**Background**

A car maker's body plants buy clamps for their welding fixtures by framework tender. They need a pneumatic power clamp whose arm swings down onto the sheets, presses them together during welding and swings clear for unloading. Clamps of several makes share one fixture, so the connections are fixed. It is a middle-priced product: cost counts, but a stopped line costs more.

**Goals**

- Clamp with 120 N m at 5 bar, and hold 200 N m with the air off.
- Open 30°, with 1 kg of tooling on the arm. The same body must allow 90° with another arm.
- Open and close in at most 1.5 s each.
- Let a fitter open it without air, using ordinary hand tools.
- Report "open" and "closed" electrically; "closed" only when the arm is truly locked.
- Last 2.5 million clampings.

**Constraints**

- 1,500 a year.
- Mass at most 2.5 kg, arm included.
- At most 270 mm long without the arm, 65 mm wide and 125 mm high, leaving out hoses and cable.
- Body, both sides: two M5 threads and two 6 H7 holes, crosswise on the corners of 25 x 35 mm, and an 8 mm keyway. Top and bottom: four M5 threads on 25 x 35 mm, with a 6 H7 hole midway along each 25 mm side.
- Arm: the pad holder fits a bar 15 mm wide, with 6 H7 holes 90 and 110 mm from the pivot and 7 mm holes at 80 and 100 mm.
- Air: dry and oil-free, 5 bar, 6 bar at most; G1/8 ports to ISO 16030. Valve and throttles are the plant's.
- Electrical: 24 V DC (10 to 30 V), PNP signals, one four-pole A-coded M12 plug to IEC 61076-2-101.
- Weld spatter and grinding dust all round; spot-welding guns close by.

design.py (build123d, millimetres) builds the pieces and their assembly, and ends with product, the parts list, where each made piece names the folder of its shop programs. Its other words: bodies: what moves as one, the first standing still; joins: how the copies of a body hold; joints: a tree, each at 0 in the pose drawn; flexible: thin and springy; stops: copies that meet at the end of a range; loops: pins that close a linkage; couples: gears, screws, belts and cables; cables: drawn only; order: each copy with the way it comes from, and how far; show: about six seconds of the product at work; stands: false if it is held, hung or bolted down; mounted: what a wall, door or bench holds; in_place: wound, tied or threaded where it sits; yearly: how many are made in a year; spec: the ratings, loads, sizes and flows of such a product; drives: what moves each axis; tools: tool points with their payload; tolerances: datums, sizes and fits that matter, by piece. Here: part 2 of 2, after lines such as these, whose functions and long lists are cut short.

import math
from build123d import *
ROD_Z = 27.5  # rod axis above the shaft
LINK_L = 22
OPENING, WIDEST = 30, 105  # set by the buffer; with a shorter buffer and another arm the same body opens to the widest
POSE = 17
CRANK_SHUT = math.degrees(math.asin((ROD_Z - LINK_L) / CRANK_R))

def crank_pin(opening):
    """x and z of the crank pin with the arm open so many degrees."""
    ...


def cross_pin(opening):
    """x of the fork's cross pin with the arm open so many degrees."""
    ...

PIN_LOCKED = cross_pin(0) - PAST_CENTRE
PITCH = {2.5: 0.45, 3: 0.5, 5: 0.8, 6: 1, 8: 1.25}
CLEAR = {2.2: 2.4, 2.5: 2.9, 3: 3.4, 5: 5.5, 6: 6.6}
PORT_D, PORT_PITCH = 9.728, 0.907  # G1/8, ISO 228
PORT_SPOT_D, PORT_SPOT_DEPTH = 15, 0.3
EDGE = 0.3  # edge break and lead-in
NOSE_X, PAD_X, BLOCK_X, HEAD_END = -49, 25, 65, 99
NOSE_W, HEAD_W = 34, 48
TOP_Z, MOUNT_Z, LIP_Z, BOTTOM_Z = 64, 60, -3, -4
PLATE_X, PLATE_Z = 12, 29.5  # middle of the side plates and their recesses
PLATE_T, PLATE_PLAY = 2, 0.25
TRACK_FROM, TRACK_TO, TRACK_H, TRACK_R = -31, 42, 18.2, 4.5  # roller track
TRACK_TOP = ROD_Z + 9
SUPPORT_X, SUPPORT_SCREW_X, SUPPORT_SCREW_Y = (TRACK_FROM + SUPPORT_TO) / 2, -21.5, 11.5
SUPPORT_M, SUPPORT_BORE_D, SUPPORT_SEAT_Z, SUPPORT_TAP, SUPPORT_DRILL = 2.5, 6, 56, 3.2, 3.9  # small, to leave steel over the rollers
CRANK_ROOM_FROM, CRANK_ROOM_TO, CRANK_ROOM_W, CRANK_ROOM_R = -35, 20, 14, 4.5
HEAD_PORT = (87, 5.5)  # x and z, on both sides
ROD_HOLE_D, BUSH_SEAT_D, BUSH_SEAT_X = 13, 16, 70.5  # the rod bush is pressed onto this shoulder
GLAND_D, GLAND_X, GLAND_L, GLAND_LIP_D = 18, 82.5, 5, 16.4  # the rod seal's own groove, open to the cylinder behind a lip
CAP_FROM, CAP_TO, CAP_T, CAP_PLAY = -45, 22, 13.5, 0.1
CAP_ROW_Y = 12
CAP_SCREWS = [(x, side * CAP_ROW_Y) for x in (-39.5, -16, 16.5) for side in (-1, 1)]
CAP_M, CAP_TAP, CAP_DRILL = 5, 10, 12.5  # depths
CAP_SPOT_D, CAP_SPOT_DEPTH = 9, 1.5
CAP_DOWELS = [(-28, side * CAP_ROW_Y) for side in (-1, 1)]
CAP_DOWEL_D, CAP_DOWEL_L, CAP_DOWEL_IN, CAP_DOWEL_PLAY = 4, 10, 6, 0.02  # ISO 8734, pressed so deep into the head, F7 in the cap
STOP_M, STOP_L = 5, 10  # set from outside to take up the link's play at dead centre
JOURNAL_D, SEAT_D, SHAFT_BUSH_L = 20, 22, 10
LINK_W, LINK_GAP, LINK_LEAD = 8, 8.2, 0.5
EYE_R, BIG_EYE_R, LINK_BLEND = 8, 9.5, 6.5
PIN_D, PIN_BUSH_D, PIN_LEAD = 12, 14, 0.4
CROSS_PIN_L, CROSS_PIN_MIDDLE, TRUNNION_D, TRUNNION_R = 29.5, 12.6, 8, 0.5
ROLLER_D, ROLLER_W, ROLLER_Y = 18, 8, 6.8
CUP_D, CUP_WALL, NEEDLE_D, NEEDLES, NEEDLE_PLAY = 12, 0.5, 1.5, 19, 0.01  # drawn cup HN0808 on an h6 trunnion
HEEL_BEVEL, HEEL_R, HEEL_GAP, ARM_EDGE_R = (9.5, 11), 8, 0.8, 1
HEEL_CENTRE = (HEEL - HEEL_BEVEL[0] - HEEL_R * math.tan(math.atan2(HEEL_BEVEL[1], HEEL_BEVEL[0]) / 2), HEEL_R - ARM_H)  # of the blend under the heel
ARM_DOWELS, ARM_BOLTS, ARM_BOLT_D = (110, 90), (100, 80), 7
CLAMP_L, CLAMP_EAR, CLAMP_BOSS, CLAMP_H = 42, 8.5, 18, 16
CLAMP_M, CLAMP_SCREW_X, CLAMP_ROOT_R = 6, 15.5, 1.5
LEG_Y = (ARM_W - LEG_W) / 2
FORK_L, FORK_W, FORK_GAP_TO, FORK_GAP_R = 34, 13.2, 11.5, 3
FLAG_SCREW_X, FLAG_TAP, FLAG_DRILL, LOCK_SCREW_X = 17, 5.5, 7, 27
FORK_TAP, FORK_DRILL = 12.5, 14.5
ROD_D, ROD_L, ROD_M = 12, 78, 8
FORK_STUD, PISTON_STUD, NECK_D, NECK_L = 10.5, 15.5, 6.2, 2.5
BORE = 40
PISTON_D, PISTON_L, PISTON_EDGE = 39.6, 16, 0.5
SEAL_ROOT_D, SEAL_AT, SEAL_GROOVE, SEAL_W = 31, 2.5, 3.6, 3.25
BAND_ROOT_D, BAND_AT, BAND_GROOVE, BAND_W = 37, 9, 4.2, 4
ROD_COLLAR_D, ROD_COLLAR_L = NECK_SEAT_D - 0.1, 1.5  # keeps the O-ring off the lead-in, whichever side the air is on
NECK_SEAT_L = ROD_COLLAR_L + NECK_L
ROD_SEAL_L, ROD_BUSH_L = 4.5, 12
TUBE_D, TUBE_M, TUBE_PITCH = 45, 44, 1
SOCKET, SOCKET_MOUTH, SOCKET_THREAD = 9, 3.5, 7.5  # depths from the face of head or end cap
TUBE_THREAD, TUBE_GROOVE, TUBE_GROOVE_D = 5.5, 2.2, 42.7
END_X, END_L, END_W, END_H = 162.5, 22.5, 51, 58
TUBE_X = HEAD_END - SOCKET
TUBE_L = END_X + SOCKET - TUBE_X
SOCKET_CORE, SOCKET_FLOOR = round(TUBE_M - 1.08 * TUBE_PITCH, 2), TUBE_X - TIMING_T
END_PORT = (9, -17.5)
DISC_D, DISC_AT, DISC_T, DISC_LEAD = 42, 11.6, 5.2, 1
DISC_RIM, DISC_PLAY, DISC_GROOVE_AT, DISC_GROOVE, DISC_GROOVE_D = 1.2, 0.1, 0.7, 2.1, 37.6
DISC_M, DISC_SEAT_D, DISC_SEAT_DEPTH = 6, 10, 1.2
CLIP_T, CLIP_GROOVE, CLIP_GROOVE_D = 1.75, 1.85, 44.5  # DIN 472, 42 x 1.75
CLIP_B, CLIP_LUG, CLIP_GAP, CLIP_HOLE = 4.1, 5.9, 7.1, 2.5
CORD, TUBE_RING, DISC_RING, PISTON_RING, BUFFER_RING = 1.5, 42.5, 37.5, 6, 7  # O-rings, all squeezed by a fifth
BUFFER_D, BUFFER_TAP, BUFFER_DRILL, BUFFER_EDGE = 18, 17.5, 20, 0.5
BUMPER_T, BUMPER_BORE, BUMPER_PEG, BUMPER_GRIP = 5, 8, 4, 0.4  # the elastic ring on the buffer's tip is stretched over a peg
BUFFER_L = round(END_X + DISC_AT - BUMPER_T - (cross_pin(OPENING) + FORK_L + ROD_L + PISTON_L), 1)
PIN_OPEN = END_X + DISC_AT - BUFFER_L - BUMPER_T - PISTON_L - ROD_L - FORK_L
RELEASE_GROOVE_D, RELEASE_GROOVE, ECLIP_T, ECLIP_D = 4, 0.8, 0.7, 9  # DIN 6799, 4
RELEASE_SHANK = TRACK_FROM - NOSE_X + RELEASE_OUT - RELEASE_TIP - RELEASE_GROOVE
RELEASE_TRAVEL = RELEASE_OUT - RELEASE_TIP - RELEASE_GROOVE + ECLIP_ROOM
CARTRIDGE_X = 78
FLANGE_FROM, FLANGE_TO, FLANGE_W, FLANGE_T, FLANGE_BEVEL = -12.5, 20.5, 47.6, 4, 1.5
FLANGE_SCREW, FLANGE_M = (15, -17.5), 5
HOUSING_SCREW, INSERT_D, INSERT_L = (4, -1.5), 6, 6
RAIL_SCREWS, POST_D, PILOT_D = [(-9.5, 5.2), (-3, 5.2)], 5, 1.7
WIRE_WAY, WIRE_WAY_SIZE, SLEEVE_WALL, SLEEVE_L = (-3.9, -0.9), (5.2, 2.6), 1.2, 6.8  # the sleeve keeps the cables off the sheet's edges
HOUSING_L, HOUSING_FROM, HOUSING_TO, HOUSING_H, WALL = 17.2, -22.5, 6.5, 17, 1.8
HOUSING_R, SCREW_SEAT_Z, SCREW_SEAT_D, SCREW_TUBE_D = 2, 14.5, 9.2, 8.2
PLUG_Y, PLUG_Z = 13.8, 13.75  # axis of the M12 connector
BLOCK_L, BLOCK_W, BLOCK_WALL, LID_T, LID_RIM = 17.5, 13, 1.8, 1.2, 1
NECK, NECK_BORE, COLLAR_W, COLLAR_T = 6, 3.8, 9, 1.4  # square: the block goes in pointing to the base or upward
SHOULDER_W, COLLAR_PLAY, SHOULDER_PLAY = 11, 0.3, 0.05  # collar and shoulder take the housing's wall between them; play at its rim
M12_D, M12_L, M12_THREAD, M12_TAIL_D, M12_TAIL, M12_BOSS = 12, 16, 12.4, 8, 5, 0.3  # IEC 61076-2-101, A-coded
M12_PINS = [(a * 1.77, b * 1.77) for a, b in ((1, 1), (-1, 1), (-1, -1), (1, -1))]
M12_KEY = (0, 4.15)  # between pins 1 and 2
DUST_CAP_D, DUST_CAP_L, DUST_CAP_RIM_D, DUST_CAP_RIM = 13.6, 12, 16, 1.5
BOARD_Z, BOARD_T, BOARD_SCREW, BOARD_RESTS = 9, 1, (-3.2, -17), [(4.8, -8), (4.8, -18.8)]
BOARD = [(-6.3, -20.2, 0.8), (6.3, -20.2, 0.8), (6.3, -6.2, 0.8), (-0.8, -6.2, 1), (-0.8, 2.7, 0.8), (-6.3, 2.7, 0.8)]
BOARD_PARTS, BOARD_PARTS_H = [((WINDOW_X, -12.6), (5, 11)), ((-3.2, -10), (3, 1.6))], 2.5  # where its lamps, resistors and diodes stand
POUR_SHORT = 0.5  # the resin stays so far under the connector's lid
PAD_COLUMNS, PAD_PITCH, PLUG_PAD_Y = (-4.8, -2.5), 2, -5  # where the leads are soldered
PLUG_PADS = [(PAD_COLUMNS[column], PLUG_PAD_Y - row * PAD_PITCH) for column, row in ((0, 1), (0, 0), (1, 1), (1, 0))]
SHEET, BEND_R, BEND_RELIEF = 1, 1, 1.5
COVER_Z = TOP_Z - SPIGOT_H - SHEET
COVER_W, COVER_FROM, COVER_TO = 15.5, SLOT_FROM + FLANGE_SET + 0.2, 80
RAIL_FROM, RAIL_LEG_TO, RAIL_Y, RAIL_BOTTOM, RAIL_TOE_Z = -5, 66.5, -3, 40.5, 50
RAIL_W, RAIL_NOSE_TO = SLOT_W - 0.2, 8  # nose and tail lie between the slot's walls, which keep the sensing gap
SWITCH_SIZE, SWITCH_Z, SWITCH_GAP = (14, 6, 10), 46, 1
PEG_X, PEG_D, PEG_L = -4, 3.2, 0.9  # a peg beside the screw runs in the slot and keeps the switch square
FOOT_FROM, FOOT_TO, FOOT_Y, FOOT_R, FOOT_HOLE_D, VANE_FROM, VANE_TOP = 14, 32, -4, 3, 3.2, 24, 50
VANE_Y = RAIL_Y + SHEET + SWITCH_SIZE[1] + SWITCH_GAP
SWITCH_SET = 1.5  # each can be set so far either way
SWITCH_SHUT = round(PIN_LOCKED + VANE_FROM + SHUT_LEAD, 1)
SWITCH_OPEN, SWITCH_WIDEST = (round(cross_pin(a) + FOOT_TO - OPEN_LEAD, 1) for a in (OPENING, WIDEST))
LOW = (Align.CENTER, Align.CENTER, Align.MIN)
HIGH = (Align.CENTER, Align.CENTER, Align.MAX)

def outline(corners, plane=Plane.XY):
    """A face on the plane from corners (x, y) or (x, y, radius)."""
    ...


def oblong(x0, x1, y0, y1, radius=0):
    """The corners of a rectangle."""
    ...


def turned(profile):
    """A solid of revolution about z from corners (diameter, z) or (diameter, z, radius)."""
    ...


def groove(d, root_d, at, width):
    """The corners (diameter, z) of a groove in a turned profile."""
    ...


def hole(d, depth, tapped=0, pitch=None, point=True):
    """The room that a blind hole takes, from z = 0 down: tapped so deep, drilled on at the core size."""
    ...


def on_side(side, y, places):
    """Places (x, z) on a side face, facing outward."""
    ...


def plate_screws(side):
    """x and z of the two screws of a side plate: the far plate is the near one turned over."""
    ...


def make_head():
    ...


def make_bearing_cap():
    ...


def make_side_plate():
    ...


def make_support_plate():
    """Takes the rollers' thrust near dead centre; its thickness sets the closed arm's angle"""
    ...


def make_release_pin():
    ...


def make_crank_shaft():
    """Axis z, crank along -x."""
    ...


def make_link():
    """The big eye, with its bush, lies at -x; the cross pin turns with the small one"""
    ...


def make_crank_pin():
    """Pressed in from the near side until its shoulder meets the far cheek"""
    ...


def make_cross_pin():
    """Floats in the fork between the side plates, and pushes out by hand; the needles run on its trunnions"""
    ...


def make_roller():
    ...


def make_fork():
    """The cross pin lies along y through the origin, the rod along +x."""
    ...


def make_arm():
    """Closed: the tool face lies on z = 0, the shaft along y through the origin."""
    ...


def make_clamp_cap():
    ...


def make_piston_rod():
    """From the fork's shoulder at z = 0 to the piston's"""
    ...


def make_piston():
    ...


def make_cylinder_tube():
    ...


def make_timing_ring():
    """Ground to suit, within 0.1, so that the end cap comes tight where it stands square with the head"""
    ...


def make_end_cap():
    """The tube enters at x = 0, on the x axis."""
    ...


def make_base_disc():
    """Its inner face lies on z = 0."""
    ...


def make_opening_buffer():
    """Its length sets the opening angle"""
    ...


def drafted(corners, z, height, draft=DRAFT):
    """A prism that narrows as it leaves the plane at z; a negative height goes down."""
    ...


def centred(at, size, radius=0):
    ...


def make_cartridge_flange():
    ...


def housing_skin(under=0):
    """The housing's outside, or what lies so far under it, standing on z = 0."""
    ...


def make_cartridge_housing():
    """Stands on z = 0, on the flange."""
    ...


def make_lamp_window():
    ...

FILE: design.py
def connector_pocket():
    """Where the leads are soldered to the connector"""
    return drafted(centred((0, 0), (BLOCK_L - 2 * BLOCK_WALL, BLOCK_W - 2 * BLOCK_WALL), 0.6), BLOCK_L / 2, BLOCK_WALL - BLOCK_L)


def make_connector_block():
    """The connector's axis is x; the neck points to -y."""
    neck_end = HOUSING_TO - WALL - COLLAR_PLAY - PLUG_Y
    with BuildPart() as block:
        for way in (-1, 1):
            add(drafted(centred((0, 0), (BLOCK_L, BLOCK_W), 0.6), 0, way * BLOCK_L / 2))
            add(drafted(oblong(-SHOULDER_W / 2, SHOULDER_W / 2, HOUSING_TO + SHOULDER_PLAY - PLUG_Y, 0), 0, way * SHOULDER_W / 2))
        extrude(outline(oblong(-NECK / 2, NECK / 2, neck_end, 0)), NECK / 2, both=True)
        extrude(outline(oblong(-COLLAR_W / 2, NECK / 2, neck_end - COLLAR_T, neck_end)), NECK / 2, both=True)
        extrude(outline(oblong(0, COLLAR_W / 2, neck_end - COLLAR_T, neck_end)), NECK / 2)  # half an ear: turned upward, it passes the housing's screw cup
        with Locations(Rot(0, 90, 0)):
            Cylinder(M12_D / 2, BLOCK_L / 2 + M12_BOSS, align=LOW)
        add(connector_pocket(), mode=Mode.SUBTRACT)
        add(drafted(centred((0, 0), (BLOCK_L - 2 * LID_RIM, BLOCK_W - 2 * LID_RIM), 0.6), BLOCK_L / 2, -LID_T), mode=Mode.SUBTRACT)
        with Locations(Rot(0, 90, 0)):
            Cylinder(M12_TAIL_D / 2, BLOCK_L, align=LOW, mode=Mode.SUBTRACT)
        with Locations(Rot(90, 0, 0)):
            Cylinder(NECK_BORE / 2, BLOCK_W, align=LOW, mode=Mode.SUBTRACT)
    return block.part


def make_connector_lid():
    with BuildPart() as lid:
        add(drafted(centred((0, 0), (BLOCK_L - 2 * LID_RIM - 0.2, BLOCK_W - 2 * LID_RIM - 0.2), 0.6), 0, LID_T))
        chamfer(lid.edges().group_by(Axis.Z)[-1], EDGE)
    return lid.part


def make_potting():
    """Clear resin that fills housing, wire way and connector block, round the board and all soldered leads"""
    block = Pos(0, PLUG_Y, PLUG_Z)
    plug = block * Pos(BLOCK_L / 2 + M12_BOSS, 0, 0) * Rot(0, 90, 0)
    with BuildPart() as resin:
        add(Pos(0, 0, FLANGE_T) * housing_skin(WALL))
        for height in (FLANGE_T, -SLEEVE_L):
            add(drafted(centred(WIRE_WAY, WIRE_WAY_SIZE, 1), 0, height, -0.6))
        add(block * split(connector_pocket(), Plane.XY.offset(BLOCK_L / 2 - LID_T - POUR_SHORT), Keep.BOTTOM, mode=Mode.PRIVATE))
        with Locations(block * Rot(90, 0, 0)):
            Cylinder(NECK_BORE / 2, BLOCK_W, align=LOW)
        for piece in (make_cartridge_flange(), Pos(0, 0, FLANGE_T) * make_cartridge_housing(), block * make_connector_block(), plug * make_m12_connector(), plug * make_m12_contacts(),
                      Pos(0, 0, BOARD_Z) * make_sensor_board(), Pos(*BOARD_SCREW, BOARD_Z + BOARD_T) * make_tapping_screw()):
            add(piece, mode=Mode.SUBTRACT)
        for place, size in BOARD_PARTS:
            extrude(outline(centred(place, size), Plane.XY.offset(BOARD_Z + BOARD_T)), BOARD_PARTS_H, mode=Mode.SUBTRACT)
    return resin.solids().sort_by(SortBy.VOLUME)[-1]


def make_sensor_board():
    with BuildPart() as board:
        extrude(outline(BOARD), BOARD_T)
        with Locations(BOARD_SCREW):
            Hole(CLEAR[2.2] / 2)
    return board.part


COVER = [(COVER_FROM, -COVER_W / 2, COVER_W / 2 - 0.01), (COVER_TO, -COVER_W / 2, 1), (COVER_TO, COVER_W / 2, 1), (COVER_FROM, COVER_W / 2, COVER_W / 2 - 0.01)]
COVER_SCREWS = [(CARTRIDGE_X + x, y) for x, y in RAIL_SCREWS]
CABLE_WINDOW = centred((CARTRIDGE_X + WIRE_WAY[0], WIRE_WAY[1]), [v + 2 * SLEEVE_WALL + 0.4 for v in WIRE_WAY_SIZE], 2)
RAIL_BEND_FROM, RELIEF_Y = RAIL_NOSE_TO + BEND_RELIEF, RAIL_Y + 2 * SHEET + BEND_R
RAIL_TAIL = [(RAIL_LEG_TO, RELIEF_Y), (RAIL_LEG_TO + BEND_RELIEF, RELIEF_Y), (RAIL_LEG_TO + BEND_RELIEF, -RAIL_W / 2, 1), (COVER_TO, -RAIL_W / 2, 1), (COVER_TO, RAIL_W / 2, 1)]
RAIL_NOSE = [(COVER_FROM, RAIL_W / 2, RAIL_W / 2 - 0.01), (COVER_FROM, -RAIL_W / 2, RAIL_W / 2 - 0.01), (RAIL_NOSE_TO, -RAIL_W / 2, 1), (RAIL_NOSE_TO, RELIEF_Y), (RAIL_BEND_FROM, RELIEF_Y)]
SWITCH_SLOTS = [((a + PEG_X + b) / 2, b - a - PEG_X + 2 * SWITCH_SET) for a, b in ((SWITCH_SHUT, SWITCH_SHUT), (SWITCH_OPEN, SWITCH_WIDEST))]  # the open switch slides to suit the angle
FOOT_NOSE = [(VANE_FROM, VANE_Y - BEND_R - SHEET), (FOOT_FROM, VANE_Y - BEND_R - SHEET, FOOT_R), (FOOT_FROM, FOOT_Y, FOOT_R)]


def fixing_holes():
    """What slot cover and rail share: two screw holes and the way for the switches' cables."""
    with BuildSketch() as holes:
        with Locations(*COVER_SCREWS):
            Circle(CLEAR[2.2] / 2)
        add(outline(CABLE_WINDOW))
    return holes.sketch


def make_slot_cover():
    with BuildPart() as cover:
        extrude(outline(COVER), SHEET)
        extrude(fixing_holes(), SHEET, mode=Mode.SUBTRACT)
    return cover.part


def angle_section(y, reach, height):
    """A sheet bent square, in y and z: a foot on z = 0 from its heel at y to reach, and a leg to height."""
    a, b = math.copysign(SHEET, reach - y), math.copysign(SHEET, height)
    return [(y, 0, BEND_R + SHEET), (reach, 0), (reach, b), (y + a, b, BEND_R), (y + a, height), (y, height)]


def make_sensor_rail():
    """Its top lies on z = 0, under the slot cover"""
    with BuildPart() as rail:
        extrude(outline(angle_section(RAIL_Y, RAIL_W / 2, RAIL_BOTTOM - COVER_Z), Plane.YZ.offset(RAIL_BEND_FROM)), RAIL_LEG_TO - RAIL_BEND_FROM)
        extrude(outline(oblong(RAIL_FROM, RAIL_BEND_FROM, RAIL_BOTTOM - COVER_Z, RAIL_TOE_Z - COVER_Z), Plane.XZ.offset(-RAIL_Y)), -SHEET)
        extrude(outline([*RAIL_NOSE, (RAIL_BEND_FROM, RAIL_W / 2)]), -SHEET)
        extrude(outline([*RAIL_TAIL, (RAIL_LEG_TO, RAIL_W / 2)]), -SHEET)
        extrude(fixing_holes(), -SHEET, mode=Mode.SUBTRACT)
        with BuildSketch(Plane.XZ):
            for x, length in SWITCH_SLOTS:
                with Locations((x, SWITCH_Z - COVER_Z)):
                    SlotCenterToCenter(length, CLEAR[3])
        extrude(amount=-RAIL_Y, mode=Mode.SUBTRACT)
    return rail.part


def make_switch_flag():
    """Stands on the fork's top at z = 0"""
    with BuildPart() as flag:
        extrude(outline(angle_section(VANE_Y + SHEET, FOOT_Y, VANE_TOP - ROD_Z - EYE_R), Plane.YZ.offset(VANE_FROM)), FOOT_TO - VANE_FROM)
        extrude(outline([*FOOT_NOSE, (VANE_FROM, FOOT_Y)]), SHEET)
        with Locations((FLAG_SCREW_X, 0), (LOCK_SCREW_X, 0)):  # the rod's set screw stands in the second hole and clocks the flag
            Hole(FOOT_HOLE_D / 2)
    return flag.part


# ---------------------------------------------------------------- bought parts
def socketed(profile, key, top, depth):
    """A turned screw with a hexagon socket."""
    with BuildPart() as screw:
        add(turned(profile))
        with BuildSketch(Plane.XY.offset(top)):
            RegularPolygon(key / 2, 6, major_radius=False)
        extrude(amount=-depth, mode=Mode.SUBTRACT)
    return screw.part


def shank(d, length):
    tip = min(0.12 * d, 0.6)
    return [(0, -length), (d - 2 * tip, -length), (d, tip - length)]


def make_cap_screw(d, length):
    head, key = {2.5: (4.5, 2), 5: (8.5, 4), 6: (10, 5)}[d]  # ISO 4762
    return socketed([*shank(d, length), (d, 0), (head, 0), (head, 0.9 * d), (0.9 * head, d), (0, d)], key, d, 0.55 * d)


def make_button_screw():
    return socketed([*shank(3, 5), (3, 0), (5.7, 0), (5.7, 0.25), (5.2, 0.66), (3.9, 1.3), (2.6, 1.65), (0, 1.65)], 2, 1.65, 1)  # ISO 7380 M3x5


def make_countersunk_screw():
    return socketed([*shank(2.5, 6), (2.5, -1.55), (5.6, 0), (0, 0)], 1.5, 0, 1.1)  # ISO 10642 M2.5x6


def make_set_screw(d, length):
    return socketed([*shank(d, length), (d, 0), (0, 0)], d / 2, 0, 0.39 * length)  # ISO 4026


def make_tapping_screw():
    with BuildPart() as screw:
        add(turned([(0, -6.5), (0.4, -6.5), (2.2, -4.74), (2.2, 0), (4.2, 0), (4.2, 1.06), (2.8, 1.83), (0, 1.83)]))
        with Locations(Pos(0, 0, 1.83), Location((0, 0, 1.83), (0, 0, 90))):
            Box(2, 0.5, 1, align=HIGH, mode=Mode.SUBTRACT)
    return screw.part


def make_port_plug():
    neck = PORT_D - 1.6 * PORT_PITCH  # DIN 908 G1/8
    return socketed([*shank(PORT_D, 8), (PORT_D, -1.36), (neck, -1.36), (neck, 0), (14, 0), (14, 2.5), (13, 3), (0, 3)], 5, 3, 5)


def make_ring(bore, outside, length, lead=0.0):
    """A bush, sealing ring or insert, standing on z = 0."""
    with BuildPart() as ring:
        Cylinder(outside / 2, length, align=LOW)
        Hole(bore / 2)
        if lead:
            chamfer(ring.edges().filter_by(GeomType.CIRCLE), lead)
    return ring.part


def make_needle_cup():
    with BuildPart() as cup:
        Cylinder(CUP_D / 2, ROLLER_W, align=LOW)
        fillet(cup.edges().filter_by(GeomType.CIRCLE), 0.8 * CUP_WALL)
        Hole(TRUNNION_D / 2 + 0.2 * NEEDLE_D)  # the lips keep the needles in
        with Locations((0, 0, CUP_WALL)):
            Cylinder(CUP_D / 2 - CUP_WALL, ROLLER_W - 2 * CUP_WALL, align=LOW, mode=Mode.SUBTRACT)
    return cup.part


def make_needles():
    middle, length = (TRUNNION_D + NEEDLE_D) / 2, ROLLER_W - 2 * CUP_WALL - 0.2
    with BuildPart() as needles:
        with BuildSketch(Plane.XY.offset((ROLLER_W - length) / 2)):
            Circle(middle + 0.2 * NEEDLE_D)
            Circle(middle - 0.2 * NEEDLE_D, mode=Mode.SUBTRACT)
            with PolarLocations(middle, NEEDLES):
                Circle(NEEDLE_D / 2 - NEEDLE_PLAY)
        extrude(amount=length)
    return needles.part


def make_cap_dowel():
    return turned([(0, 0), (CAP_DOWEL_D - 0.34, 0), (CAP_DOWEL_D, 0.63), (CAP_DOWEL_D, CAP_DOWEL_L - EDGE), (CAP_DOWEL_D - 2 * EDGE, CAP_DOWEL_L), (0, CAP_DOWEL_L)])  # ISO 8734


def make_o_ring(bore):
    with BuildPart() as ring:
        Torus((bore + CORD) / 2, CORD / 2)
    return ring.part


def make_rod_seal():
    """The lips open to +z, toward the air, and are drawn a little into the rod and gland that they press on."""
    h = ROD_SEAL_L
    return turned([(ROD_D + 0.3, 0), (GLAND_D - 0.3, 0), (GLAND_D - 0.2, 0.4 * h), (GLAND_D + 0.7, 0.85 * h), (GLAND_D - 0.7, h), (16.2, h), (15, 0.5 * h), (13.8, h), (ROD_D + 0.7, h), (ROD_D - 0.7, 0.85 * h), (ROD_D + 0.2, 0.4 * h)])


def make_piston_seal():
    """A ring that seals both ways, drawn a little into the bore that it presses on."""
    return turned([(SEAL_ROOT_D, 0), (BORE - 1.5, 0), (BORE + 1, 0.35 * SEAL_W), (BORE + 1, 0.65 * SEAL_W), (BORE - 1.5, SEAL_W), (SEAL_ROOT_D, SEAL_W)])


def make_guide_band():
    with BuildPart() as band:
        add(make_ring(BAND_ROOT_D, BORE - 0.06, BAND_W))
        Box(BORE, 1, 3 * BAND_W, align=(Align.MIN, Align.CENTER, Align.CENTER), mode=Mode.SUBTRACT)
    return band.part


def make_circlip():
    outer = CLIP_GROOVE_D / 2
    reach, across = outer - CLIP_LUG + CLIP_HOLE, CLIP_GAP / 2 + CLIP_HOLE
    turn = math.asin(across / reach)
    with BuildPart() as ring:
        with BuildSketch() as flat:
            Circle(outer + CLIP_B)
            with Locations((0, -0.2 * CLIP_B)):
                Circle(outer - 0.8 * CLIP_B, mode=Mode.SUBTRACT)
            with Locations(Rot(0, 0, math.degrees(turn))):
                with Locations((-CLIP_GAP / 4, -outer)):
                    Rectangle(2 * CLIP_HOLE + CLIP_GAP / 2, 2 * CLIP_LUG)
            mirror(about=Plane.YZ)
            Circle(outer, mode=Mode.INTERSECT)
            Rectangle(CLIP_GAP, 2 * outer, align=(Align.CENTER, Align.MAX), mode=Mode.SUBTRACT)
            fillet(flat.vertices(), 0.2 * CLIP_B)
            with Locations(*[(side * across, -reach * math.cos(turn)) for side in (-1, 1)]):
                Circle(CLIP_HOLE / 2, mode=Mode.SUBTRACT)
        extrude(amount=CLIP_T)
    return ring.part


def make_e_clip():
    with BuildPart() as clip:
        add(make_ring(RELEASE_GROOVE_D, ECLIP_D, ECLIP_T))
        Box(ECLIP_D, 0.83 * RELEASE_GROOVE_D, 3 * ECLIP_T, align=(Align.MIN, Align.CENTER, Align.CENTER), mode=Mode.SUBTRACT)
    return clip.part


def make_inductive_switch():
    """Its back lies on y = 0, with an M3 thread; it senses toward +y."""
    with BuildPart() as switch:
        Box(*SWITCH_SIZE, align=(Align.CENTER, Align.MIN, Align.CENTER))
        fillet(switch.edges().filter_by(Axis.Y), 0.8)
        with Locations(Rot(90, 0, 0)):
            add(hole(3, 5, point=False), mode=Mode.SUBTRACT)
        with Locations(Location((PEG_X, 0, 0), (90, 0, 0))):
            Cylinder(PEG_D / 2, PEG_L, align=LOW)
    return switch.part


def make_m12_connector():
    """Seats on z = 0; the cable's socket comes from +z. The groove in its tail anchors it in the potting."""
    with BuildPart() as shell:
        add(turned([(0, -M12_TAIL), (M12_TAIL_D - 0.1, -M12_TAIL), *groove(M12_TAIL_D - 0.1, M12_TAIL_D - 1, 1 - M12_TAIL, 1), (M12_TAIL_D - 0.1, 0), (M12_D, 0), (M12_D, M12_THREAD), (10.5, M12_L - 3), (10.5, M12_L), (8.3, M12_L), (8.3, M12_L - 10), (0, M12_L - 10)]))
        with Locations((*M12_KEY, M12_L - 10)):
            Cylinder(0.7, 9, align=LOW)  # the coding key
        with Locations(*M12_PINS):
            Hole(0.5)
    return shell.part


def make_m12_contacts():
    with BuildPart() as contacts:
        with Locations(*[(x, y, -M12_TAIL - 2) for x, y in M12_PINS]):
            Cylinder(0.5, M12_TAIL + M12_L - 1, align=LOW)
    return contacts.part


def make_dust_cap():
    """Its floor rests on the connector's end at z = 0."""
    mouth = DUST_CAP_RIM - DUST_CAP_L
    return turned([(0, 0), (M12_D - 0.06, 0), (M12_D - 0.06, mouth), (DUST_CAP_D, mouth), (DUST_CAP_D, 0), (DUST_CAP_RIM_D, 0), (DUST_CAP_RIM_D, DUST_CAP_RIM), (0, DUST_CAP_RIM)])


# ---------------------------------------------------------------- assembly
SHAFT_HEIGHT = HEEL_CENTRE[0] * math.sin(math.radians(POSE)) - HEEL_CENTRE[1] * math.cos(math.radians(POSE)) + HEEL_R  # the arm's heel is the lowest point
PIN_X = cross_pin(POSE)
CRANK_X, CRANK_Z = crank_pin(POSE)
FRAME = Pos(0, 0, SHAFT_HEIGHT)
ALONG_X, TO_NEAR, TO_FAR, DOWN = Rot(0, 90, 0), Rot(90, 0, 0), Rot(-90, 0, 0), Rot(180, 0, 0)  # where a piece's z points
ARM = FRAME * Rot(0, POSE, 0)
FORK = FRAME * Pos(PIN_X, 0, ROD_Z)
CRANK_EYE = FRAME * Pos(CRANK_X, 0, CRANK_Z)
LINK_SLOPE = math.degrees(math.atan2(ROD_Z - CRANK_Z, PIN_X - CRANK_X))
PISTON_X = PIN_X + FORK_L + ROD_L
DISC_X = END_X + DISC_AT
CARTRIDGE = FRAME * Pos(CARTRIDGE_X, 0, TOP_Z)
BLOCK = CARTRIDGE * Pos(0, PLUG_Y, PLUG_Z)
M12 = BLOCK * Pos(BLOCK_L / 2 + M12_BOSS, 0, 0) * ALONG_X
HEAD_PLUG = FRAME * on_side(-1, HEAD_W / 2 - PORT_SPOT_DEPTH, [HEAD_PORT])[0]


def on_rod(x):
    """A place on the cylinder's axis, with z toward the base."""
    return FRAME * Pos(x, 0, ROD_Z) * ALONG_X


if __name__ == "__main__":
    side_plate, roller, clamp_cap, switch = make_side_plate(), make_roller(), make_clamp_cap(), make_inductive_switch()
    shaft_bush, needle_cup, needles, cap_dowel = make_ring(JOURNAL_D, SEAT_D, SHAFT_BUSH_L, 0.25), make_needle_cup(), make_needles(), make_cap_dowel()
    tube_ring, small_ring = make_o_ring(TUBE_RING), make_o_ring(PISTON_RING)
    cap_screw, clamp_screw, support_screw = make_cap_screw(CAP_M, 20), make_cap_screw(CLAMP_M, 20), make_cap_screw(SUPPORT_M, 16)
    plate_screw, button_screw, tapping_screw = make_countersunk_screw(), make_button_screw(), make_tapping_screw()
    rollers = [FORK * Pos(0, -ROLLER_Y, 0) * TO_NEAR, FORK * Pos(0, ROLLER_Y, 0) * TO_FAR]
    groove_middle = TUBE_THREAD + TUBE_GROOVE / 2
    assembly = Compound(children=[
        FRAME * make_head(),  # Head-1
        FRAME * make_bearing_cap(),  # Bearing cap-1
        *[FRAME * Pos(x, y, CAP_SPOT_DEPTH - CAP_T) * DOWN * cap_screw for x, y in CAP_SCREWS],  # Bearing cap screw
        *[FRAME * Pos(x, y, CAP_DOWEL_IN) * DOWN * cap_dowel for x, y in CAP_DOWELS],  # Bearing cap dowel
        FRAME * Pos(crank_pin(0)[0], 0, ROD_Z - LINK_L - BIG_EYE_R - STOP_L - 0.02) * DOWN * make_set_screw(STOP_M, STOP_L),  # End stop screw, thread lock-1
        *[FRAME * Pos(0, side * CRANK_ROOM_W / 2, 0) * way * shaft_bush for side, way in ((-1, TO_NEAR), (1, TO_FAR))],  # Shaft bush
        *[FRAME * on_side(side, NOSE_W / 2 - PLATE_T, [(PLATE_X, PLATE_Z)])[0] * side_plate for side in (-1, 1)],  # Side plate
        *[FRAME * place * plate_screw for side in (-1, 1) for place in on_side(side, NOSE_W / 2, plate_screws(side))],  # Side plate screw, thread lock
        FRAME * Pos(SUPPORT_X, 0, TRACK_TOP) * make_support_plate(),  # Support plate-1
        *[FRAME * Pos(SUPPORT_SCREW_X, side * SUPPORT_SCREW_Y, SUPPORT_SEAT_Z) * support_screw for side in (-1, 1)],  # Support plate screw, thread lock
        on_rod(TRACK_FROM) * make_release_pin(),  # Release pin-1
        on_rod(TRACK_FROM - RELEASE_SHANK - ECLIP_T - 0.02) * make_e_clip(),  # Release pin clip-1
        HEAD_PLUG * make_ring(10.2, 14, 1),  # Port sealing ring-1
        HEAD_PLUG * Pos(0, 0, 1) * make_port_plug(),  # Port plug-1

        FRAME * Rot(0, CRANK_SHUT + POSE, 0) * TO_NEAR * make_crank_shaft(),  # Crank shaft-1
        CRANK_EYE * TO_NEAR * make_crank_pin(),  # Crank pin-1
        ARM * make_arm(),  # Arm-1
        *[ARM * Pos(0, side * LEG_Y, 0) * clamp_cap for side in (-1, 1)],  # Clamp cap
        *[ARM * Pos(a * CLAMP_SCREW_X, side * LEG_Y, CLAMP_EAR) * clamp_screw for a in (-1, 1) for side in (-1, 1)],  # Clamp cap screw
        CRANK_EYE * Rot(0, -LINK_SLOPE, 0) * Pos(LINK_L / 2, 0, 0) * TO_NEAR * make_link(),  # Link-1
        CRANK_EYE * Pos(0, LINK_W / 2, 0) * TO_NEAR * make_ring(PIN_D, PIN_BUSH_D, LINK_W, 0.25),  # Link bush-1
        *[place * roller for place in rollers],  # Roller
        *[place * needle_cup for place in rollers],  # Roller bearing cup
        *[place * needles for place in rollers],  # Roller bearing needles

        FORK * make_fork(),  # Fork-1
        FORK * TO_NEAR * make_cross_pin(),  # Cross pin-1
        FORK * Pos(0, 0, EYE_R) * make_switch_flag(),  # Switch flag-1
        FORK * Pos(FLAG_SCREW_X, 0, EYE_R + SHEET) * button_screw,  # Flag screw, thread lock-1
        FORK * Pos(LOCK_SCREW_X, 0, ROD_M / 2 + 6) * make_set_screw(3, 6),  # Rod set screw, thread lock-1
        on_rod(PIN_X + FORK_L) * make_piston_rod(),  # Piston rod-1
        on_rod(PISTON_X) * make_piston(),  # Piston-1
        on_rod(PISTON_X + ROD_COLLAR_L + NECK_L / 2) * small_ring,  # Piston O-ring-1
        on_rod(PISTON_X + SEAL_AT + (SEAL_GROOVE - SEAL_W) / 2) * make_piston_seal(),  # Piston seal-1
        on_rod(PISTON_X + BAND_AT + (BAND_GROOVE - BAND_W) / 2) * make_guide_band(),  # Piston guide band-1

        on_rod(GLAND_X) * make_rod_seal(),  # Rod seal-1
        on_rod(BUSH_SEAT_X) * make_ring(ROD_D, BUSH_SEAT_D, ROD_BUSH_L, 0.4),  # Rod bush-1
        on_rod(SOCKET_FLOOR) * make_timing_ring(),  # Timing ring-1
        on_rod(TUBE_X) * make_cylinder_tube(),  # Cylinder tube-1
        *[on_rod(TUBE_X + at) * tube_ring for at in (groove_middle, TUBE_L - groove_middle)],  # Tube O-ring
        FRAME * Pos(END_X, 0, ROD_Z) * make_end_cap(),  # End cap-1
        on_rod(DISC_X) * make_base_disc(),  # Base disc-1
        on_rod(DISC_X + DISC_GROOVE_AT + DISC_GROOVE / 2) * make_o_ring(DISC_RING),  # Disc O-ring-1
        on_rod(DISC_X) * make_opening_buffer(),  # Opening buffer-1
        on_rod(DISC_X - BUFFER_L - BUMPER_T) * make_ring(BUMPER_BORE, BUFFER_D, BUMPER_T),  # Buffer ring-1
        on_rod(DISC_X + DISC_SEAT_DEPTH / 2) * make_o_ring(BUFFER_RING),  # Buffer O-ring-1
        on_rod(DISC_X + DISC_T) * make_cap_screw(DISC_M, 20),  # Buffer screw-1
        on_rod(DISC_X + DISC_T + 0.02) * Rot(0, 0, -60) * make_circlip(),  # Retaining ring-1

        CARTRIDGE * make_cartridge_flange(),  # Cartridge flange-1
        CARTRIDGE * Pos(*FLANGE_SCREW, FLANGE_T) * make_cap_screw(FLANGE_M, 12),  # Flange screw, thread lock-1

        CARTRIDGE * Pos(*HOUSING_SCREW, FLANGE_T) * turned([(5, 0), (INSERT_D, 0), (INSERT_D, -INSERT_L), (5, -INSERT_L)]),  # Flange insert-1
        CARTRIDGE * Pos(0, 0, FLANGE_T) * make_cartridge_housing(),  # Cartridge housing-1
        CARTRIDGE * Pos(0, 0, FLANGE_T) * make_lamp_window(),  # Lamp window-1
        CARTRIDGE * Pos(*HOUSING_SCREW, FLANGE_T + SCREW_SEAT_Z) * cap_screw,  # Housing screw, thread lock-1
        CARTRIDGE * Pos(0, 0, BOARD_Z) * make_sensor_board(),  # Sensor board-1
        CARTRIDGE * Pos(*BOARD_SCREW, BOARD_Z + BOARD_T) * tapping_screw,  # Board screw-1
        CARTRIDGE * make_potting(),  # Potting-1
        BLOCK * make_connector_block(),  # Connector block-1
        BLOCK * Pos(0, 0, BLOCK_L / 2 - LID_T) * make_connector_lid(),  # Connector lid-1
        M12 * make_m12_connector(),  # M12 connector-1
        M12 * make_m12_contacts(),  # M12 contacts-1
        M12 * Pos(0, 0, M12_L) * make_dust_cap(),  # Dust cap-1
        FRAME * Pos(0, 0, COVER_Z) * make_slot_cover(),  # Slot cover-1
        FRAME * Pos(0, 0, COVER_Z) * make_sensor_rail(),  # Sensor rail-1
        *[FRAME * Pos(*at, COVER_Z - SHEET) * DOWN * tapping_screw for at in COVER_SCREWS],  # Rail screw
        *[FRAME * Pos(x, RAIL_Y + SHEET, SWITCH_Z) * switch for x in (SWITCH_SHUT, SWITCH_OPEN)],  # Inductive switch
        *[FRAME * Pos(x, RAIL_Y, SWITCH_Z) * TO_NEAR * button_screw for x in (SWITCH_SHUT, SWITCH_OPEN)],  # Switch screw, thread lock
    ])


def at(x, y, z):
    """A point given from the shaft, in the product's frame."""
    return [x, y, z + SHAFT_HEIGHT]


def copies(name, count):
    return [f"{name}-{n + 1}" for n in range(count)]


def thread(male, d, start, end, pitch=None):
    return {"male": male, "d": d, "pitch": pitch or PITCH[d], "from": start, "to": end}


def made(folder, material, finish, *threads):
    return {"folder": folder, "material": material, "finish": finish, **({"threads": list(threads)} if threads else {})}


def bought(name, material, finish, grams, *threads):
    return {"bought": name, "material": material, "finish": finish, "grams": grams, **({"threads": list(threads)} if threads else {})}


def black(standard):
    return {"bought": standard, "finish": "blackened steel"}


def plug_wire(pin_number, colour):
    """From a solder cup of the M12 connector, through the block's neck, to its pad on the board."""
    down, across = M12_PINS[pin_number - 1]
    pad_x, pad_y = PLUG_PADS[pin_number - 1]
    x, z = CARTRIDGE_X + 0.55 * math.copysign(1, across) - 0.3, TOP_Z + PLUG_Z - 0.55 * math.copysign(1, down)
    return {"d": 0.8, "finish": f"{colour} plastic", "through": [
        ["frame", at(CARTRIDGE_X + BLOCK_L / 2 + M12_BOSS - M12_TAIL - 2, PLUG_Y + across, TOP_Z + PLUG_Z - down), [-1, 0, 0]],
        ["frame", at(x, PLUG_Y - BLOCK_W / 2 + 1, z), [0, -1, 0]],
        ["frame", at(x, HOUSING_TO - WALL - 1, z), [0, -1, 0]],
        ["frame", at(x - 1.6, -1, z - 0.2), [-0.4, -1, -0.1]],
        ["frame", at(CARTRIDGE_X + pad_x, pad_y, TOP_Z + BOARD_Z + BOARD_T), [0, 0, -1]]]}


def switch_cable(x, column, over):
    """From the end of a switch, along the rail and up through the flange; under the board its three cores part to three pads"""
    y, start, run = WIRE_WAY[1], x + SWITCH_SIZE[0] / 2, SWITCH_Z + SWITCH_SIZE[2] / 2 + over
    pad = CARTRIDGE_X + PAD_COLUMNS[column]
    return {"d": 1.8, "finish": "black rubber", "through": [
        ["frame", at(start, y, SWITCH_Z + 3.8), [1, 0, 0]],
        ["frame", at(start + 10, y, run), [1, 0, 0]],
        ["frame", at(pad - 6, y, run), [1, 0, 0]],
        ["frame", at(pad, y, run + 6), [0, 0, 1]],
        ["frame", at(pad, y, TOP_Z + BOARD_Z), [0, 0, 1]]]}


ANODISED, BLACKENED, BLACK_PLASTIC = "#dcddd0 anodised aluminium", "blackened steel", "#2b2c30 plastic"
LINED = "mild steel strip with sintered bronze and PTFE lining"
NEEDLE_NAME = "full-complement drawn cup needle bearing HN0808, 8 x 12 x 8, C 5 kN, C0 6.7 kN"
M12_NAME = "M12 A-coded male connector, 4 poles, 60 V 4 A, for potting"
ARM_UP = [math.sin(math.radians(POSE)), 0, math.cos(math.radians(POSE))]
TOOL_POINT = at(-ARM_BOLTS[0] * ARM_UP[2], 0, ARM_BOLTS[0] * ARM_UP[0])
THRUST, PEAK_THRUST = (math.floor(math.pi / 4 * BORE**2 * bar / 10) for bar in (5, 6))  # newtons
PX, NX, PY, NY, PZ, NZ = [1, 0, 0], [-1, 0, 0], [0, 1, 0], [0, -1, 0], [0, 0, 1], [0, 0, -1]

product = {
    "name": "Pneumatic toggle clamp, bore 40, 30 degree opening",
    "yearly": 1500,
    "pieces": {
        # Head and bearing cap are a matched pair: the shaft's seat is bored through both, dowelled and screwed together.
        "Head": made("head", "aluminium 7075-T6", ANODISED, thread(False, TUBE_M, [HEAD_END - SOCKET_MOUTH, 0, ROD_Z], [HEAD_END - SOCKET_THREAD, 0, ROD_Z], TUBE_PITCH)),
        "Bearing cap": made("bearing_cap", "aluminium 7075-T6", ANODISED),
        "Side plate": made("side_plate", "steel DC01", "#3a3d46 blackened steel"),
        "Support plate": made("support_plate", "case-hardening steel 16MnCr5", "ground steel"),
        "Release pin": made("release_pin", "alloy steel 42CrMo4", BLACKENED),
        "Crank shaft": made("crank_shaft", "alloy steel 42CrMo4", "bright steel"),
        "Crank pin": made("crank_pin", "bearing steel 100Cr6", "ground steel"),
        "Cross pin": made("cross_pin", "bearing steel 100Cr6", "ground steel"),
        "Link": made("link", "alloy steel 42CrMo4", "ground steel"),
        "Roller": made("roller", "bearing steel 100Cr6", "ground steel"),
        "Arm": made("arm", "alloy steel 42CrMo4", BLACKENED),  # the bar comes quenched and tempered, as for the fork
        "Clamp cap": made("clamp_cap", "alloy steel 42CrMo4", BLACKENED),
        "Fork": made("fork", "alloy steel 42CrMo4", BLACKENED, thread(False, ROD_M, [FORK_L, 0, 0], [FORK_L - FORK_TAP, 0, 0])),
        "Piston rod": made("piston_rod", "steel C45", "chrome", thread(True, ROD_M, [0, 0, -NECK_L], [0, 0, -FORK_STUD]), thread(True, ROD_M, [0, 0, ROD_L + NECK_SEAT_L], [0, 0, ROD_L + PISTON_STUD])),
        "Piston": made("piston", "aluminium 6061-T6", "aluminium", thread(False, ROD_M, [0, 0, NECK_SEAT_L], [0, 0, PISTON_L])),
        "Cylinder tube": made("cylinder_tube", "aluminium 6063-T6", "bright anodised aluminium", thread(True, TUBE_M, [0, 0, 0], [0, 0, TUBE_THREAD], TUBE_PITCH), thread(True, TUBE_M, [0, 0, TUBE_L - TUBE_THREAD], [0, 0, TUBE_L], TUBE_PITCH)),
        "Timing ring": made("timing_ring", "steel DC01", BLACKENED),
        "End cap": made("end_cap", "aluminium 6061-T6", ANODISED, thread(False, TUBE_M, [SOCKET_MOUTH, 0, 0], [SOCKET_THREAD, 0, 0], TUBE_PITCH)),
        "Base disc": made("base_disc", "aluminium 6061-T6", ANODISED),
        "Opening buffer": made("opening_buffer", "acetal (POM)", "white plastic"),
        "Switch flag": made("switch_flag", "steel DC01", "zinc steel"),
        "Sensor rail": made("sensor_rail", "steel DC01", "zinc steel"),
        "Slot cover": made("slot_cover", "steel DC01", "#55575c blackened steel"),
        "Cartridge flange": made("cartridge_flange", "PBT-GF30", BLACK_PLASTIC),
        "Cartridge housing": made("cartridge_housing", "PBT-GF30", BLACK_PLASTIC),
        "Connector block": made("connector_block", "PBT-GF30", BLACK_PLASTIC),
        "Connector lid": made("connector_lid", "PBT-GF30", BLACK_PLASTIC),
        "Lamp window": made("lamp_window", "PC", "#4a4a4c translucent plastic"),
        "Sensor board": made("sensor_board", "FR4", "green"),
        # The cap screws are of class 12.9.
        "Bearing cap screw": black("ISO4762 M5x20"),
        "Bearing cap dowel": bought("hardened dowel pin 4 m6 x 10, steel, ISO 8734", "hardened steel, 60 HRC", "ground steel", 1),
        "End stop screw, thread lock": black("ISO4026 M5x10"),
        "Side plate screw, thread lock": black("ISO10642 M2.5x6"),
        "Support plate screw, thread lock": black("ISO4762 M2.5x16"),
        "Clamp cap screw": black("ISO4762 M6x20"),  # 9 N m and no more: the pair toward the tool first, then the heel's, which bend the caps
        "Flag screw, thread lock": black("ISO7380 M3x5"),
        "Rod set screw, thread lock": black("ISO4026 M3x6"),
        "Buffer screw": black("ISO4762 M6x20"),
        "Flange screw, thread lock": black("ISO4762 M5x12"),
        "Housing screw, thread lock": {"bought": "ISO4762 M5x20", "finish": "zinc steel"},
        "Switch screw, thread lock": black("ISO7380 M3x5"),
        "Rail screw": {"bought": "TAPPING 2.2x6.5"},
        "Board screw": {"bought": "TAPPING 2.2x6.5"},
        "Flange insert": {"bought": "INSERT M5x6"},
        "Release pin clip": black("DIN6799 4"),
        "Retaining ring": bought("bore circlip DIN 472 42 x 1.75, groove 44.5 x 1.85", "spring steel", "blackened spring steel", 5.4),
        "Port plug": bought("screw plug DIN908 G1/8, steel, hexagon socket 5", "mild steel S235", "#8c8984 steel", 7.1, thread(True, PORT_D, [0, 0, -1.36], [0, 0, -8], PORT_PITCH)),
        "Port sealing ring": bought("flat sealing ring DIN 7603 10 x 14 x 1, aluminium", "aluminium 1050-H14", "aluminium", 0.2),
        "Shaft bush": bought("wrapped composite bush 20 x 22 x 10", LINED, "tin-plated steel", 5),  # oversize as sold: the cap's screws grip it in the H7 seat
        # The only joint of the toggle that slides under load: 62 MPa when it clamps, 103 when it holds.
        "Link bush": bought("wrapped bimetal bush ISO 3547 12 x 14 x 8, with grease pockets, 140 MPa oscillating", "mild steel strip with a lining of solid bronze", "bronze", 2.6),
        # Each roller bears 3 kN when it clamps, 4.9 when it holds.
        "Roller bearing cup": bought(NEEDLE_NAME, "case-hardened sheet steel", "bright steel", 1.3),
        "Roller bearing needles": bought(NEEDLE_NAME, "bearing steel 100Cr6", "bright steel", 1.7),
        "Rod bush": bought("sintered bronze bush 12 x 16 x 12", "sintered bronze SINT-A50, oil-soaked", "bronze", 7),
        "Buffer ring": bought("polyurethane buffer ring 8 x 18 x 5, 90 Shore A", "TPU", "amber rubber", 1.2),
        "Potting": bought("clear two-part polyurethane potting resin", "polyurethane resin", "clear", 6),
        "Rod seal": bought("pneumatic rod seal with scraper 12 x 18 x 4.5, u-cup, 10 bar", "rubber NBR", "black rubber", 0.6),
        "Piston seal": bought("pneumatic piston seal 40 x 31 x 3.25, double acting, 10 bar", "rubber NBR", "black rubber", 2),
        "Piston guide band": {**bought("slit guide band 40 x 37 x 4", "PTFE", "brown plastic", 1.5), "flexible": True},
        "Tube O-ring": {"bought": f"ORING {TUBE_RING}x{CORD}", "material": "rubber NBR"},
        "Disc O-ring": {"bought": f"ORING {DISC_RING}x{CORD}", "material": "rubber NBR"},
        "Piston O-ring": {"bought": f"ORING {PISTON_RING}x{CORD}", "material": "rubber NBR"},
        "Buffer O-ring": {"bought": f"ORING {BUFFER_RING}x{CORD}", "material": "rubber NBR"},
        "Inductive switch": bought("inductive proximity switch 14 x 10 x 6, PNP normally open, 10 to 30 V, 100 mA, range 2 mm", "PBT-GF30", "black plastic", 2, thread(False, 3, [0, 0, 0], [0, 5, 0])),
        "M12 connector": bought(M12_NAME, "brass, nickel plated, with a PA66 insert", "#7d8384 nickel", 6, thread(True, M12_D, [0, 0, 0], [0, 0, M12_THREAD], 1)),  # takes the nut of the cell's cable
        "M12 contacts": bought(M12_NAME, "brass, gold plated", "gold", 0.5),  # one bought part with the shell
        "Dust cap": bought("push-on dust cap for M12 connectors", "LDPE", "#dfe5e2 translucent plastic", 0.6),
    },
    "bodies": {
        "frame": ["Head-1"],
        "piston": ["Piston-1", "Piston rod-1", "Piston O-ring-1", "Piston seal-1", "Piston guide band-1", "Fork-1", "Cross pin-1", *copies("Roller bearing needles", 2),
                   "Switch flag-1", "Flag screw, thread lock-1", "Rod set screw, thread lock-1"],
        "link": ["Link-1", "Link bush-1"],
        "arm": ["Arm-1", "Crank shaft-1", "Crank pin-1", *copies("Clamp cap", 2), *copies("Clamp cap screw", 4)],
        "near roller": ["Roller-1", "Roller bearing cup-1"],
        "far roller": ["Roller-2", "Roller bearing cup-2"],
        "release pin": ["Release pin-1", "Release pin clip-1"],
    },
    "joins": [
        ["Rod bush-1", "Head-1", "press"], ["Crank pin-1", "Crank shaft-1", "press"],
        ["Link bush-1", "Link-1", "press"], *[[f"Roller bearing cup-{n}", f"Roller-{n}", "press"] for n in (1, 2)],
        *[[dowel, "Head-1", "press"] for dowel in copies("Bearing cap dowel", 2)],
        ["Buffer ring-1", "Opening buffer-1", "press"],
        ["Release pin clip-1", "Release pin-1", "snap"], ["Retaining ring-1", "End cap-1", "snap"],
        ["Flange insert-1", "Cartridge flange-1", "press"],  # knurled, and melted in with a hot tip
        ["M12 connector-1", "Connector block-1", "glue"],
        *[["Potting-1", f"{piece}-1", "glue"] for piece in ("Cartridge flange", "Cartridge housing", "Connector block")],
        ["Lamp window-1", "Cartridge housing-1", "glue"], ["Connector lid-1", "Connector block-1", "glue"], ["Dust cap-1", "M12 connector-1", "press"],
    ],
    "joints": [
        {"name": "stroke", "type": "slide", "on": "frame", "moves": "piston", "at": at(PISTON_X, 0, ROD_Z), "axis": PX, "range": [PIN_LOCKED - PIN_X, PIN_OPEN - PIN_X]},
        {"name": "swing", "type": "hinge", "on": "frame", "moves": "arm", "at": at(0, 0, 0), "axis": PY, "range": [-POSE, OPENING - POSE]},
        {"name": "toggle", "type": "hinge", "on": "piston", "moves": "link", "at": at(PIN_X, 0, ROD_Z), "axis": PY},
        {"name": "near roller", "type": "hinge", "on": "piston", "moves": "near roller", "at": at(PIN_X, -ROLLER_Y - ROLLER_W / 2, ROD_Z), "axis": PY},
        {"name": "far roller", "type": "hinge", "on": "piston", "moves": "far roller", "at": at(PIN_X, ROLLER_Y + ROLLER_W / 2, ROD_Z), "axis": PY},
        # The release pin has no spring: the closing fork pushes it out again.
        {"name": "release", "type": "slide", "on": "frame", "moves": "release pin", "at": at(NOSE_X, 0, ROD_Z), "axis": PX, "range": [0, RELEASE_TRAVEL]},
    ],
    "loops": [{"between": ["link", "arm"], "at": at(CRANK_X, 0, CRANK_Z), "axis": PY}],
    # Toward dead centre the rollers leave the head's track and run on the support plate
    "couples": [{"follows": f"{side} roller", "drive": "stroke", "friction": True, "between": [f"Roller-{n}", "Head-1"]} for n, side in ((1, "near"), (2, "far"))],
    "stops": [
        {"joint": "stroke", "at": PIN_LOCKED - PIN_X, "between": ["Fork-1", "Release pin-1"]},
        {"joint": "stroke", "at": PIN_OPEN - PIN_X, "between": ["Piston-1", "Buffer ring-1"]},
        {"joint": "release", "at": 0, "between": ["Release pin-1", "Head-1"]},
        {"joint": "release", "at": RELEASE_TRAVEL, "between": ["Release pin clip-1", "Head-1"]},
    ],
    # Rated at 5 bar, peak at 6, closing; opening, the rod takes 9% off
    "drives": [{"joint": "stroke", "by": ["Cylinder tube-1", "Piston-1"], "rated": THRUST, "peak": PEAK_THRUST, "speed": 25}],
    "tools": [{"on": "Arm-1", "at": TOOL_POINT, "payload_kg": 1}],  # the fixture's pressure pad and its holder
    # Air: 5 bar, 6 at most, from an outside 5/2 valve; throttle check valves in the hoses set the speed. The end cap's port closes the clamp; the head's far port opens it.
    # One supply rail: 24 V (10 to 30), about 30 mA, from the cell's controller on the M12 connector. There is no motor, brake or stop button.
    # Pin 1 (brown) plus and pin 3 (blue) minus feed the board, its green lamp and both switches.
    # Closed switch: three-core cable to the board, red lamp, pin 2 (white). Open switch: likewise, yellow lamp, pin 4 (black).
    "cables": [plug_wire(1, "brown"), plug_wire(2, "white"), plug_wire(3, "blue"), plug_wire(4, "black"), switch_cable(SWITCH_SHUT, 0, 2.5), switch_cable(SWITCH_OPEN, 1, 0.4)],
    "order": [
        {"put": ["Head-1"]},
        {"put": copies("Bearing cap dowel", 2), "from": NZ, "travel": 15},
        {"put": ["Rod bush-1"], "from": PX, "travel": 35},
        {"put": ["Rod seal-1"], "from": PX, "travel": 25},  # folded into its groove; it is picked out the same way once tube and rod are off
        {"put": ["Release pin-1"], "path": [[28, 0, 0], [0, -40, 0]]},
        {"put": ["Release pin clip-1"], "from": PZ, "travel": 15},
        {"put": ["Support plate-1"], "from": NY, "travel": 45},
        {"put": copies("Support plate screw, thread lock", 2), "from": PZ, "travel": 30},
        {"group": "fork", "steps": [{"put": ["Fork-1"]}, {"put": ["Switch flag-1"], "from": PZ, "travel": 15}, {"put": ["Flag screw, thread lock-1"], "from": PZ, "travel": 25}]},
        {"put": ["@fork"], "path": [[12, 0, 0], [0, 0, 55]]},  # one hand holds it through a side window while the other screws the rod in
        # The greased O-ring is slid over the stud's thread on a sleeve; the piston's lead-in then draws it into its seat.
        {"group": "piston", "steps": [
            {"put": ["Piston rod-1"]}, {"put": ["Piston O-ring-1"], "from": PX, "travel": 20}, {"put": ["Piston-1"], "from": PX, "travel": 25},
            {"put": ["Piston seal-1"], "from": PX, "travel": 20}, {"put": ["Piston guide band-1"], "from": PX, "travel": 15}]},
        {"put": ["Timing ring-1"], "from": PX, "travel": 20},
        {"put": ["@piston"], "from": PX, "travel": 90},  # screwed into the fork by the rod's slot; the piston sits on the rod with thread lock
        {"put": ["Rod set screw, thread lock-1"], "from": PZ, "travel": 40},
        {"group": "tube", "steps": [{"put": ["Cylinder tube-1"]}, {"put": ["Tube O-ring-1"], "from": NX, "travel": 15}, {"put": ["Tube O-ring-2"], "from": PX, "travel": 15}]},
        # All four M44 threads are timed. A spanner on the end cap draws both joints onto their seats with 40 to 60 N m, and stops where the cap stands square.
        {"put": ["@tube"], "from": PX, "travel": 50},
        {"put": ["End cap-1"], "from": PX, "travel": 20},
        {"group": "link", "steps": [{"put": ["Link-1"]}, {"put": ["Link bush-1"], "from": NY, "travel": 15}]},
        {"group": "crank", "steps": [
            {"put": ["Crank shaft-1"]}, {"put": ["@link"], "from": [-1, 0, 1], "travel": 40}, {"put": ["Crank pin-1"], "from": NY, "travel": 20},
            {"put": ["Shaft bush-1"], "from": NY, "travel": 25}, {"put": ["Shaft bush-2"], "from": PY, "travel": 25}]},
        # The head lies on its top: the rod holds the fork, the half seats take the shaft, and the link hangs into the fork's gap.
        {"put": ["@crank"], "from": NZ, "travel": 50},
        {"put": ["Bearing cap-1"], "from": NZ, "travel": 25},
        {"put": copies("Bearing cap screw", 6), "from": NZ, "travel": 25},
        {"put": ["Cross pin-1"], "from": NY, "travel": 45},  # one hand lines the link up through the far window; the pin's trunnion leads it in
        {"group": "near roller", "steps": [{"put": ["Roller-1"]}, {"put": ["Roller bearing cup-1", "Roller bearing needles-1"], "from": NY, "travel": 12}]},
        {"put": ["@near roller"], "from": NY, "travel": 30},
        {"group": "far roller", "steps": [{"put": ["Roller-2"]}, {"put": ["Roller bearing cup-2", "Roller bearing needles-2"], "from": PY, "travel": 12}]},
        {"put": ["@far roller"], "from": PY, "travel": 30},
        {"group": "base", "steps": [
            {"put": ["Base disc-1"]}, {"put": ["Disc O-ring-1"], "from": NX, "travel": 10}, {"put": ["Buffer O-ring-1"], "from": NX, "travel": 10},
            {"put": ["Opening buffer-1"], "from": NX, "travel": 10}, {"put": ["Buffer screw-1"], "from": PX, "travel": 20}, {"put": ["Buffer ring-1"], "from": NX, "travel": 10}]},
        {"put": ["@base"], "from": PX, "travel": 65},
        {"put": ["Retaining ring-1"], "from": PX, "travel": 15},
        {"put": ["End stop screw, thread lock-1"], "from": NZ, "travel": 20},
        {"put": ["Side plate-1"], "from": NY, "travel": 25},
        {"put": copies("Side plate screw, thread lock", 4)[:2], "from": NY, "travel": 25},
        {"put": ["Side plate-2"], "from": PY, "travel": 25},
        {"put": copies("Side plate screw, thread lock", 4)[2:], "from": PY, "travel": 25},
        {"put": ["Arm-1"], "from": [-0.5, 0, -1], "travel": 60},
        {"put": ["Clamp cap-1"], "from": NY, "travel": 15},
        {"put": ["Clamp cap-2"], "from": PY, "travel": 15},
        {"put": copies("Clamp cap screw", 4), "from": ARM_UP, "travel": 22},
        {"group": "rail", "steps": [{"put": ["Sensor rail-1"]}, {"put": copies("Inductive switch", 2), "from": PY, "travel": 15}, {"put": copies("Switch screw, thread lock", 2), "from": NY, "travel": 12}]},
        {"group": "connector", "steps": [{"put": ["Connector block-1"]}, {"put": ["M12 connector-1", "M12 contacts-1"], "from": PX, "travel": 12}]},
        {"group": "cartridge", "steps": [
            {"put": ["Cartridge flange-1"]}, {"put": ["Flange insert-1"], "from": PZ, "travel": 15},
            {"put": ["Slot cover-1"], "from": NZ, "travel": 10}, {"put": ["@rail"], "from": NZ, "travel": 15}, {"put": copies("Rail screw", 2), "from": NZ, "travel": 25},
            {"put": ["Sensor board-1"], "from": PZ, "travel": 12}, {"put": ["Board screw-1"], "from": PZ, "travel": 12},
            {"put": ["@connector"], "from": PZ, "travel": 15}, {"put": ["Cartridge housing-1"], "from": PZ, "travel": 25}, {"put": ["Housing screw, thread lock-1"], "from": PZ, "travel": 25},
            # A first, thick shot stops the wire way; the rest is poured through the window's opening and the open connector block.
            {"put": ["Potting-1"], "in_place": "poured"}, {"put": ["Lamp window-1"], "from": PZ, "travel": 12}, {"put": ["Connector lid-1"], "from": PZ, "travel": 10}]},
        {"put": ["@cartridge"], "from": PZ, "travel": 35},
        # The switches are preset on a gauge. With a feeler of half the travel past centre between fork and release pin,
        # the cartridge is slid toward the base until the red lamp just lights, and screwed down.
        {"put": ["Flange screw, thread lock-1"], "from": PZ, "travel": 30},
        {"put": ["Port sealing ring-1"], "from": NY, "travel": 10},
        {"put": ["Port plug-1"], "from": NY, "travel": 15},
        {"put": ["Dust cap-1"], "from": PX, "travel": 15},
    ],
    "show": [
        {"move": {"stroke": PIN_OPEN - PIN_X}, "seconds": 0.8},
        {"move": {"stroke": PIN_LOCKED - PIN_X}, "seconds": 1.4},
        {"move": {"stroke": PIN_OPEN - PIN_X}, "seconds": 1.4},
        {"move": {"stroke": PIN_LOCKED - PIN_X}, "seconds": 1.4},
        {"move": {"stroke": 0}, "seconds": 1},
    ],
    "tolerances": {
        "Head": {"general": "ISO 2768-mK", "features": [
            *[{"at": [0, side * CAP_ROW_Y, SEAT_D / 2], "size": "H7"} for side in (-1, 1)],
            *[{"at": [x, y, CAP_DOWEL_IN / 2], "d": CAP_DOWEL_D, "size": "H7", "position": 0.02} for x, y in CAP_DOWELS]]},
        "Bearing cap": {"general": "ISO 2768-mK", "features": [
            {"at": [0, CAP_ROW_Y, -SEAT_D / 2], "size": "H7"},
            *[{"at": [x, y, -2], "d": CAP_DOWEL_D + CAP_DOWEL_PLAY, "size": "JS7", "position": 0.02} for x, y in CAP_DOWELS]]},
        "Cylinder tube": {"features": [{"at": [BORE / 2, 0, TUBE_L / 2], "size": "H9", "ra": 0.4}]},
    },
    "stands": False,
    "mounted": ["Head-1"],
    "spec": {
        "grams": 2047,
        "volts": 24,
        "watts": 0.7,
        "mates": [["Head-1", "G1/8"], ["End cap-1", "G1/8"], ["M12 connector-1", "M12x1"]],
        # The arm holds 200 N m beyond dead centre with the air off. It gives its 120 N m only in the link's last degrees before, not over the whole travel
        "work": [{"drive": "stroke", "by": "fluid", "out": "swing", "travel": OPENING, "newtons": 120000, "rated": THRUST}],
        "loads": [{"joint": "swing", "newton_metres": 200}, {"in": "Cylinder tube-1", "bar": 6}],
        # The ducts are 4 across; past the tube's end one narrows to a slot that has more area than a bore of 3
        "flows": [
            {"of": "air", "bar": 6, "in": at(END_X + END_PORT[0], END_PORT[1], ROD_Z + END_H / 2 - 2), "out": at(END_X, 0, ROD_Z + 15), "bore": 3},
            {"of": "air", "bar": 6, "in": at(HEAD_PORT[0], HEAD_W / 2 - 2, HEAD_PORT[1]), "out": at(HEAD_END, 0, ROD_Z - 15), "bore": 3}],
    },
}
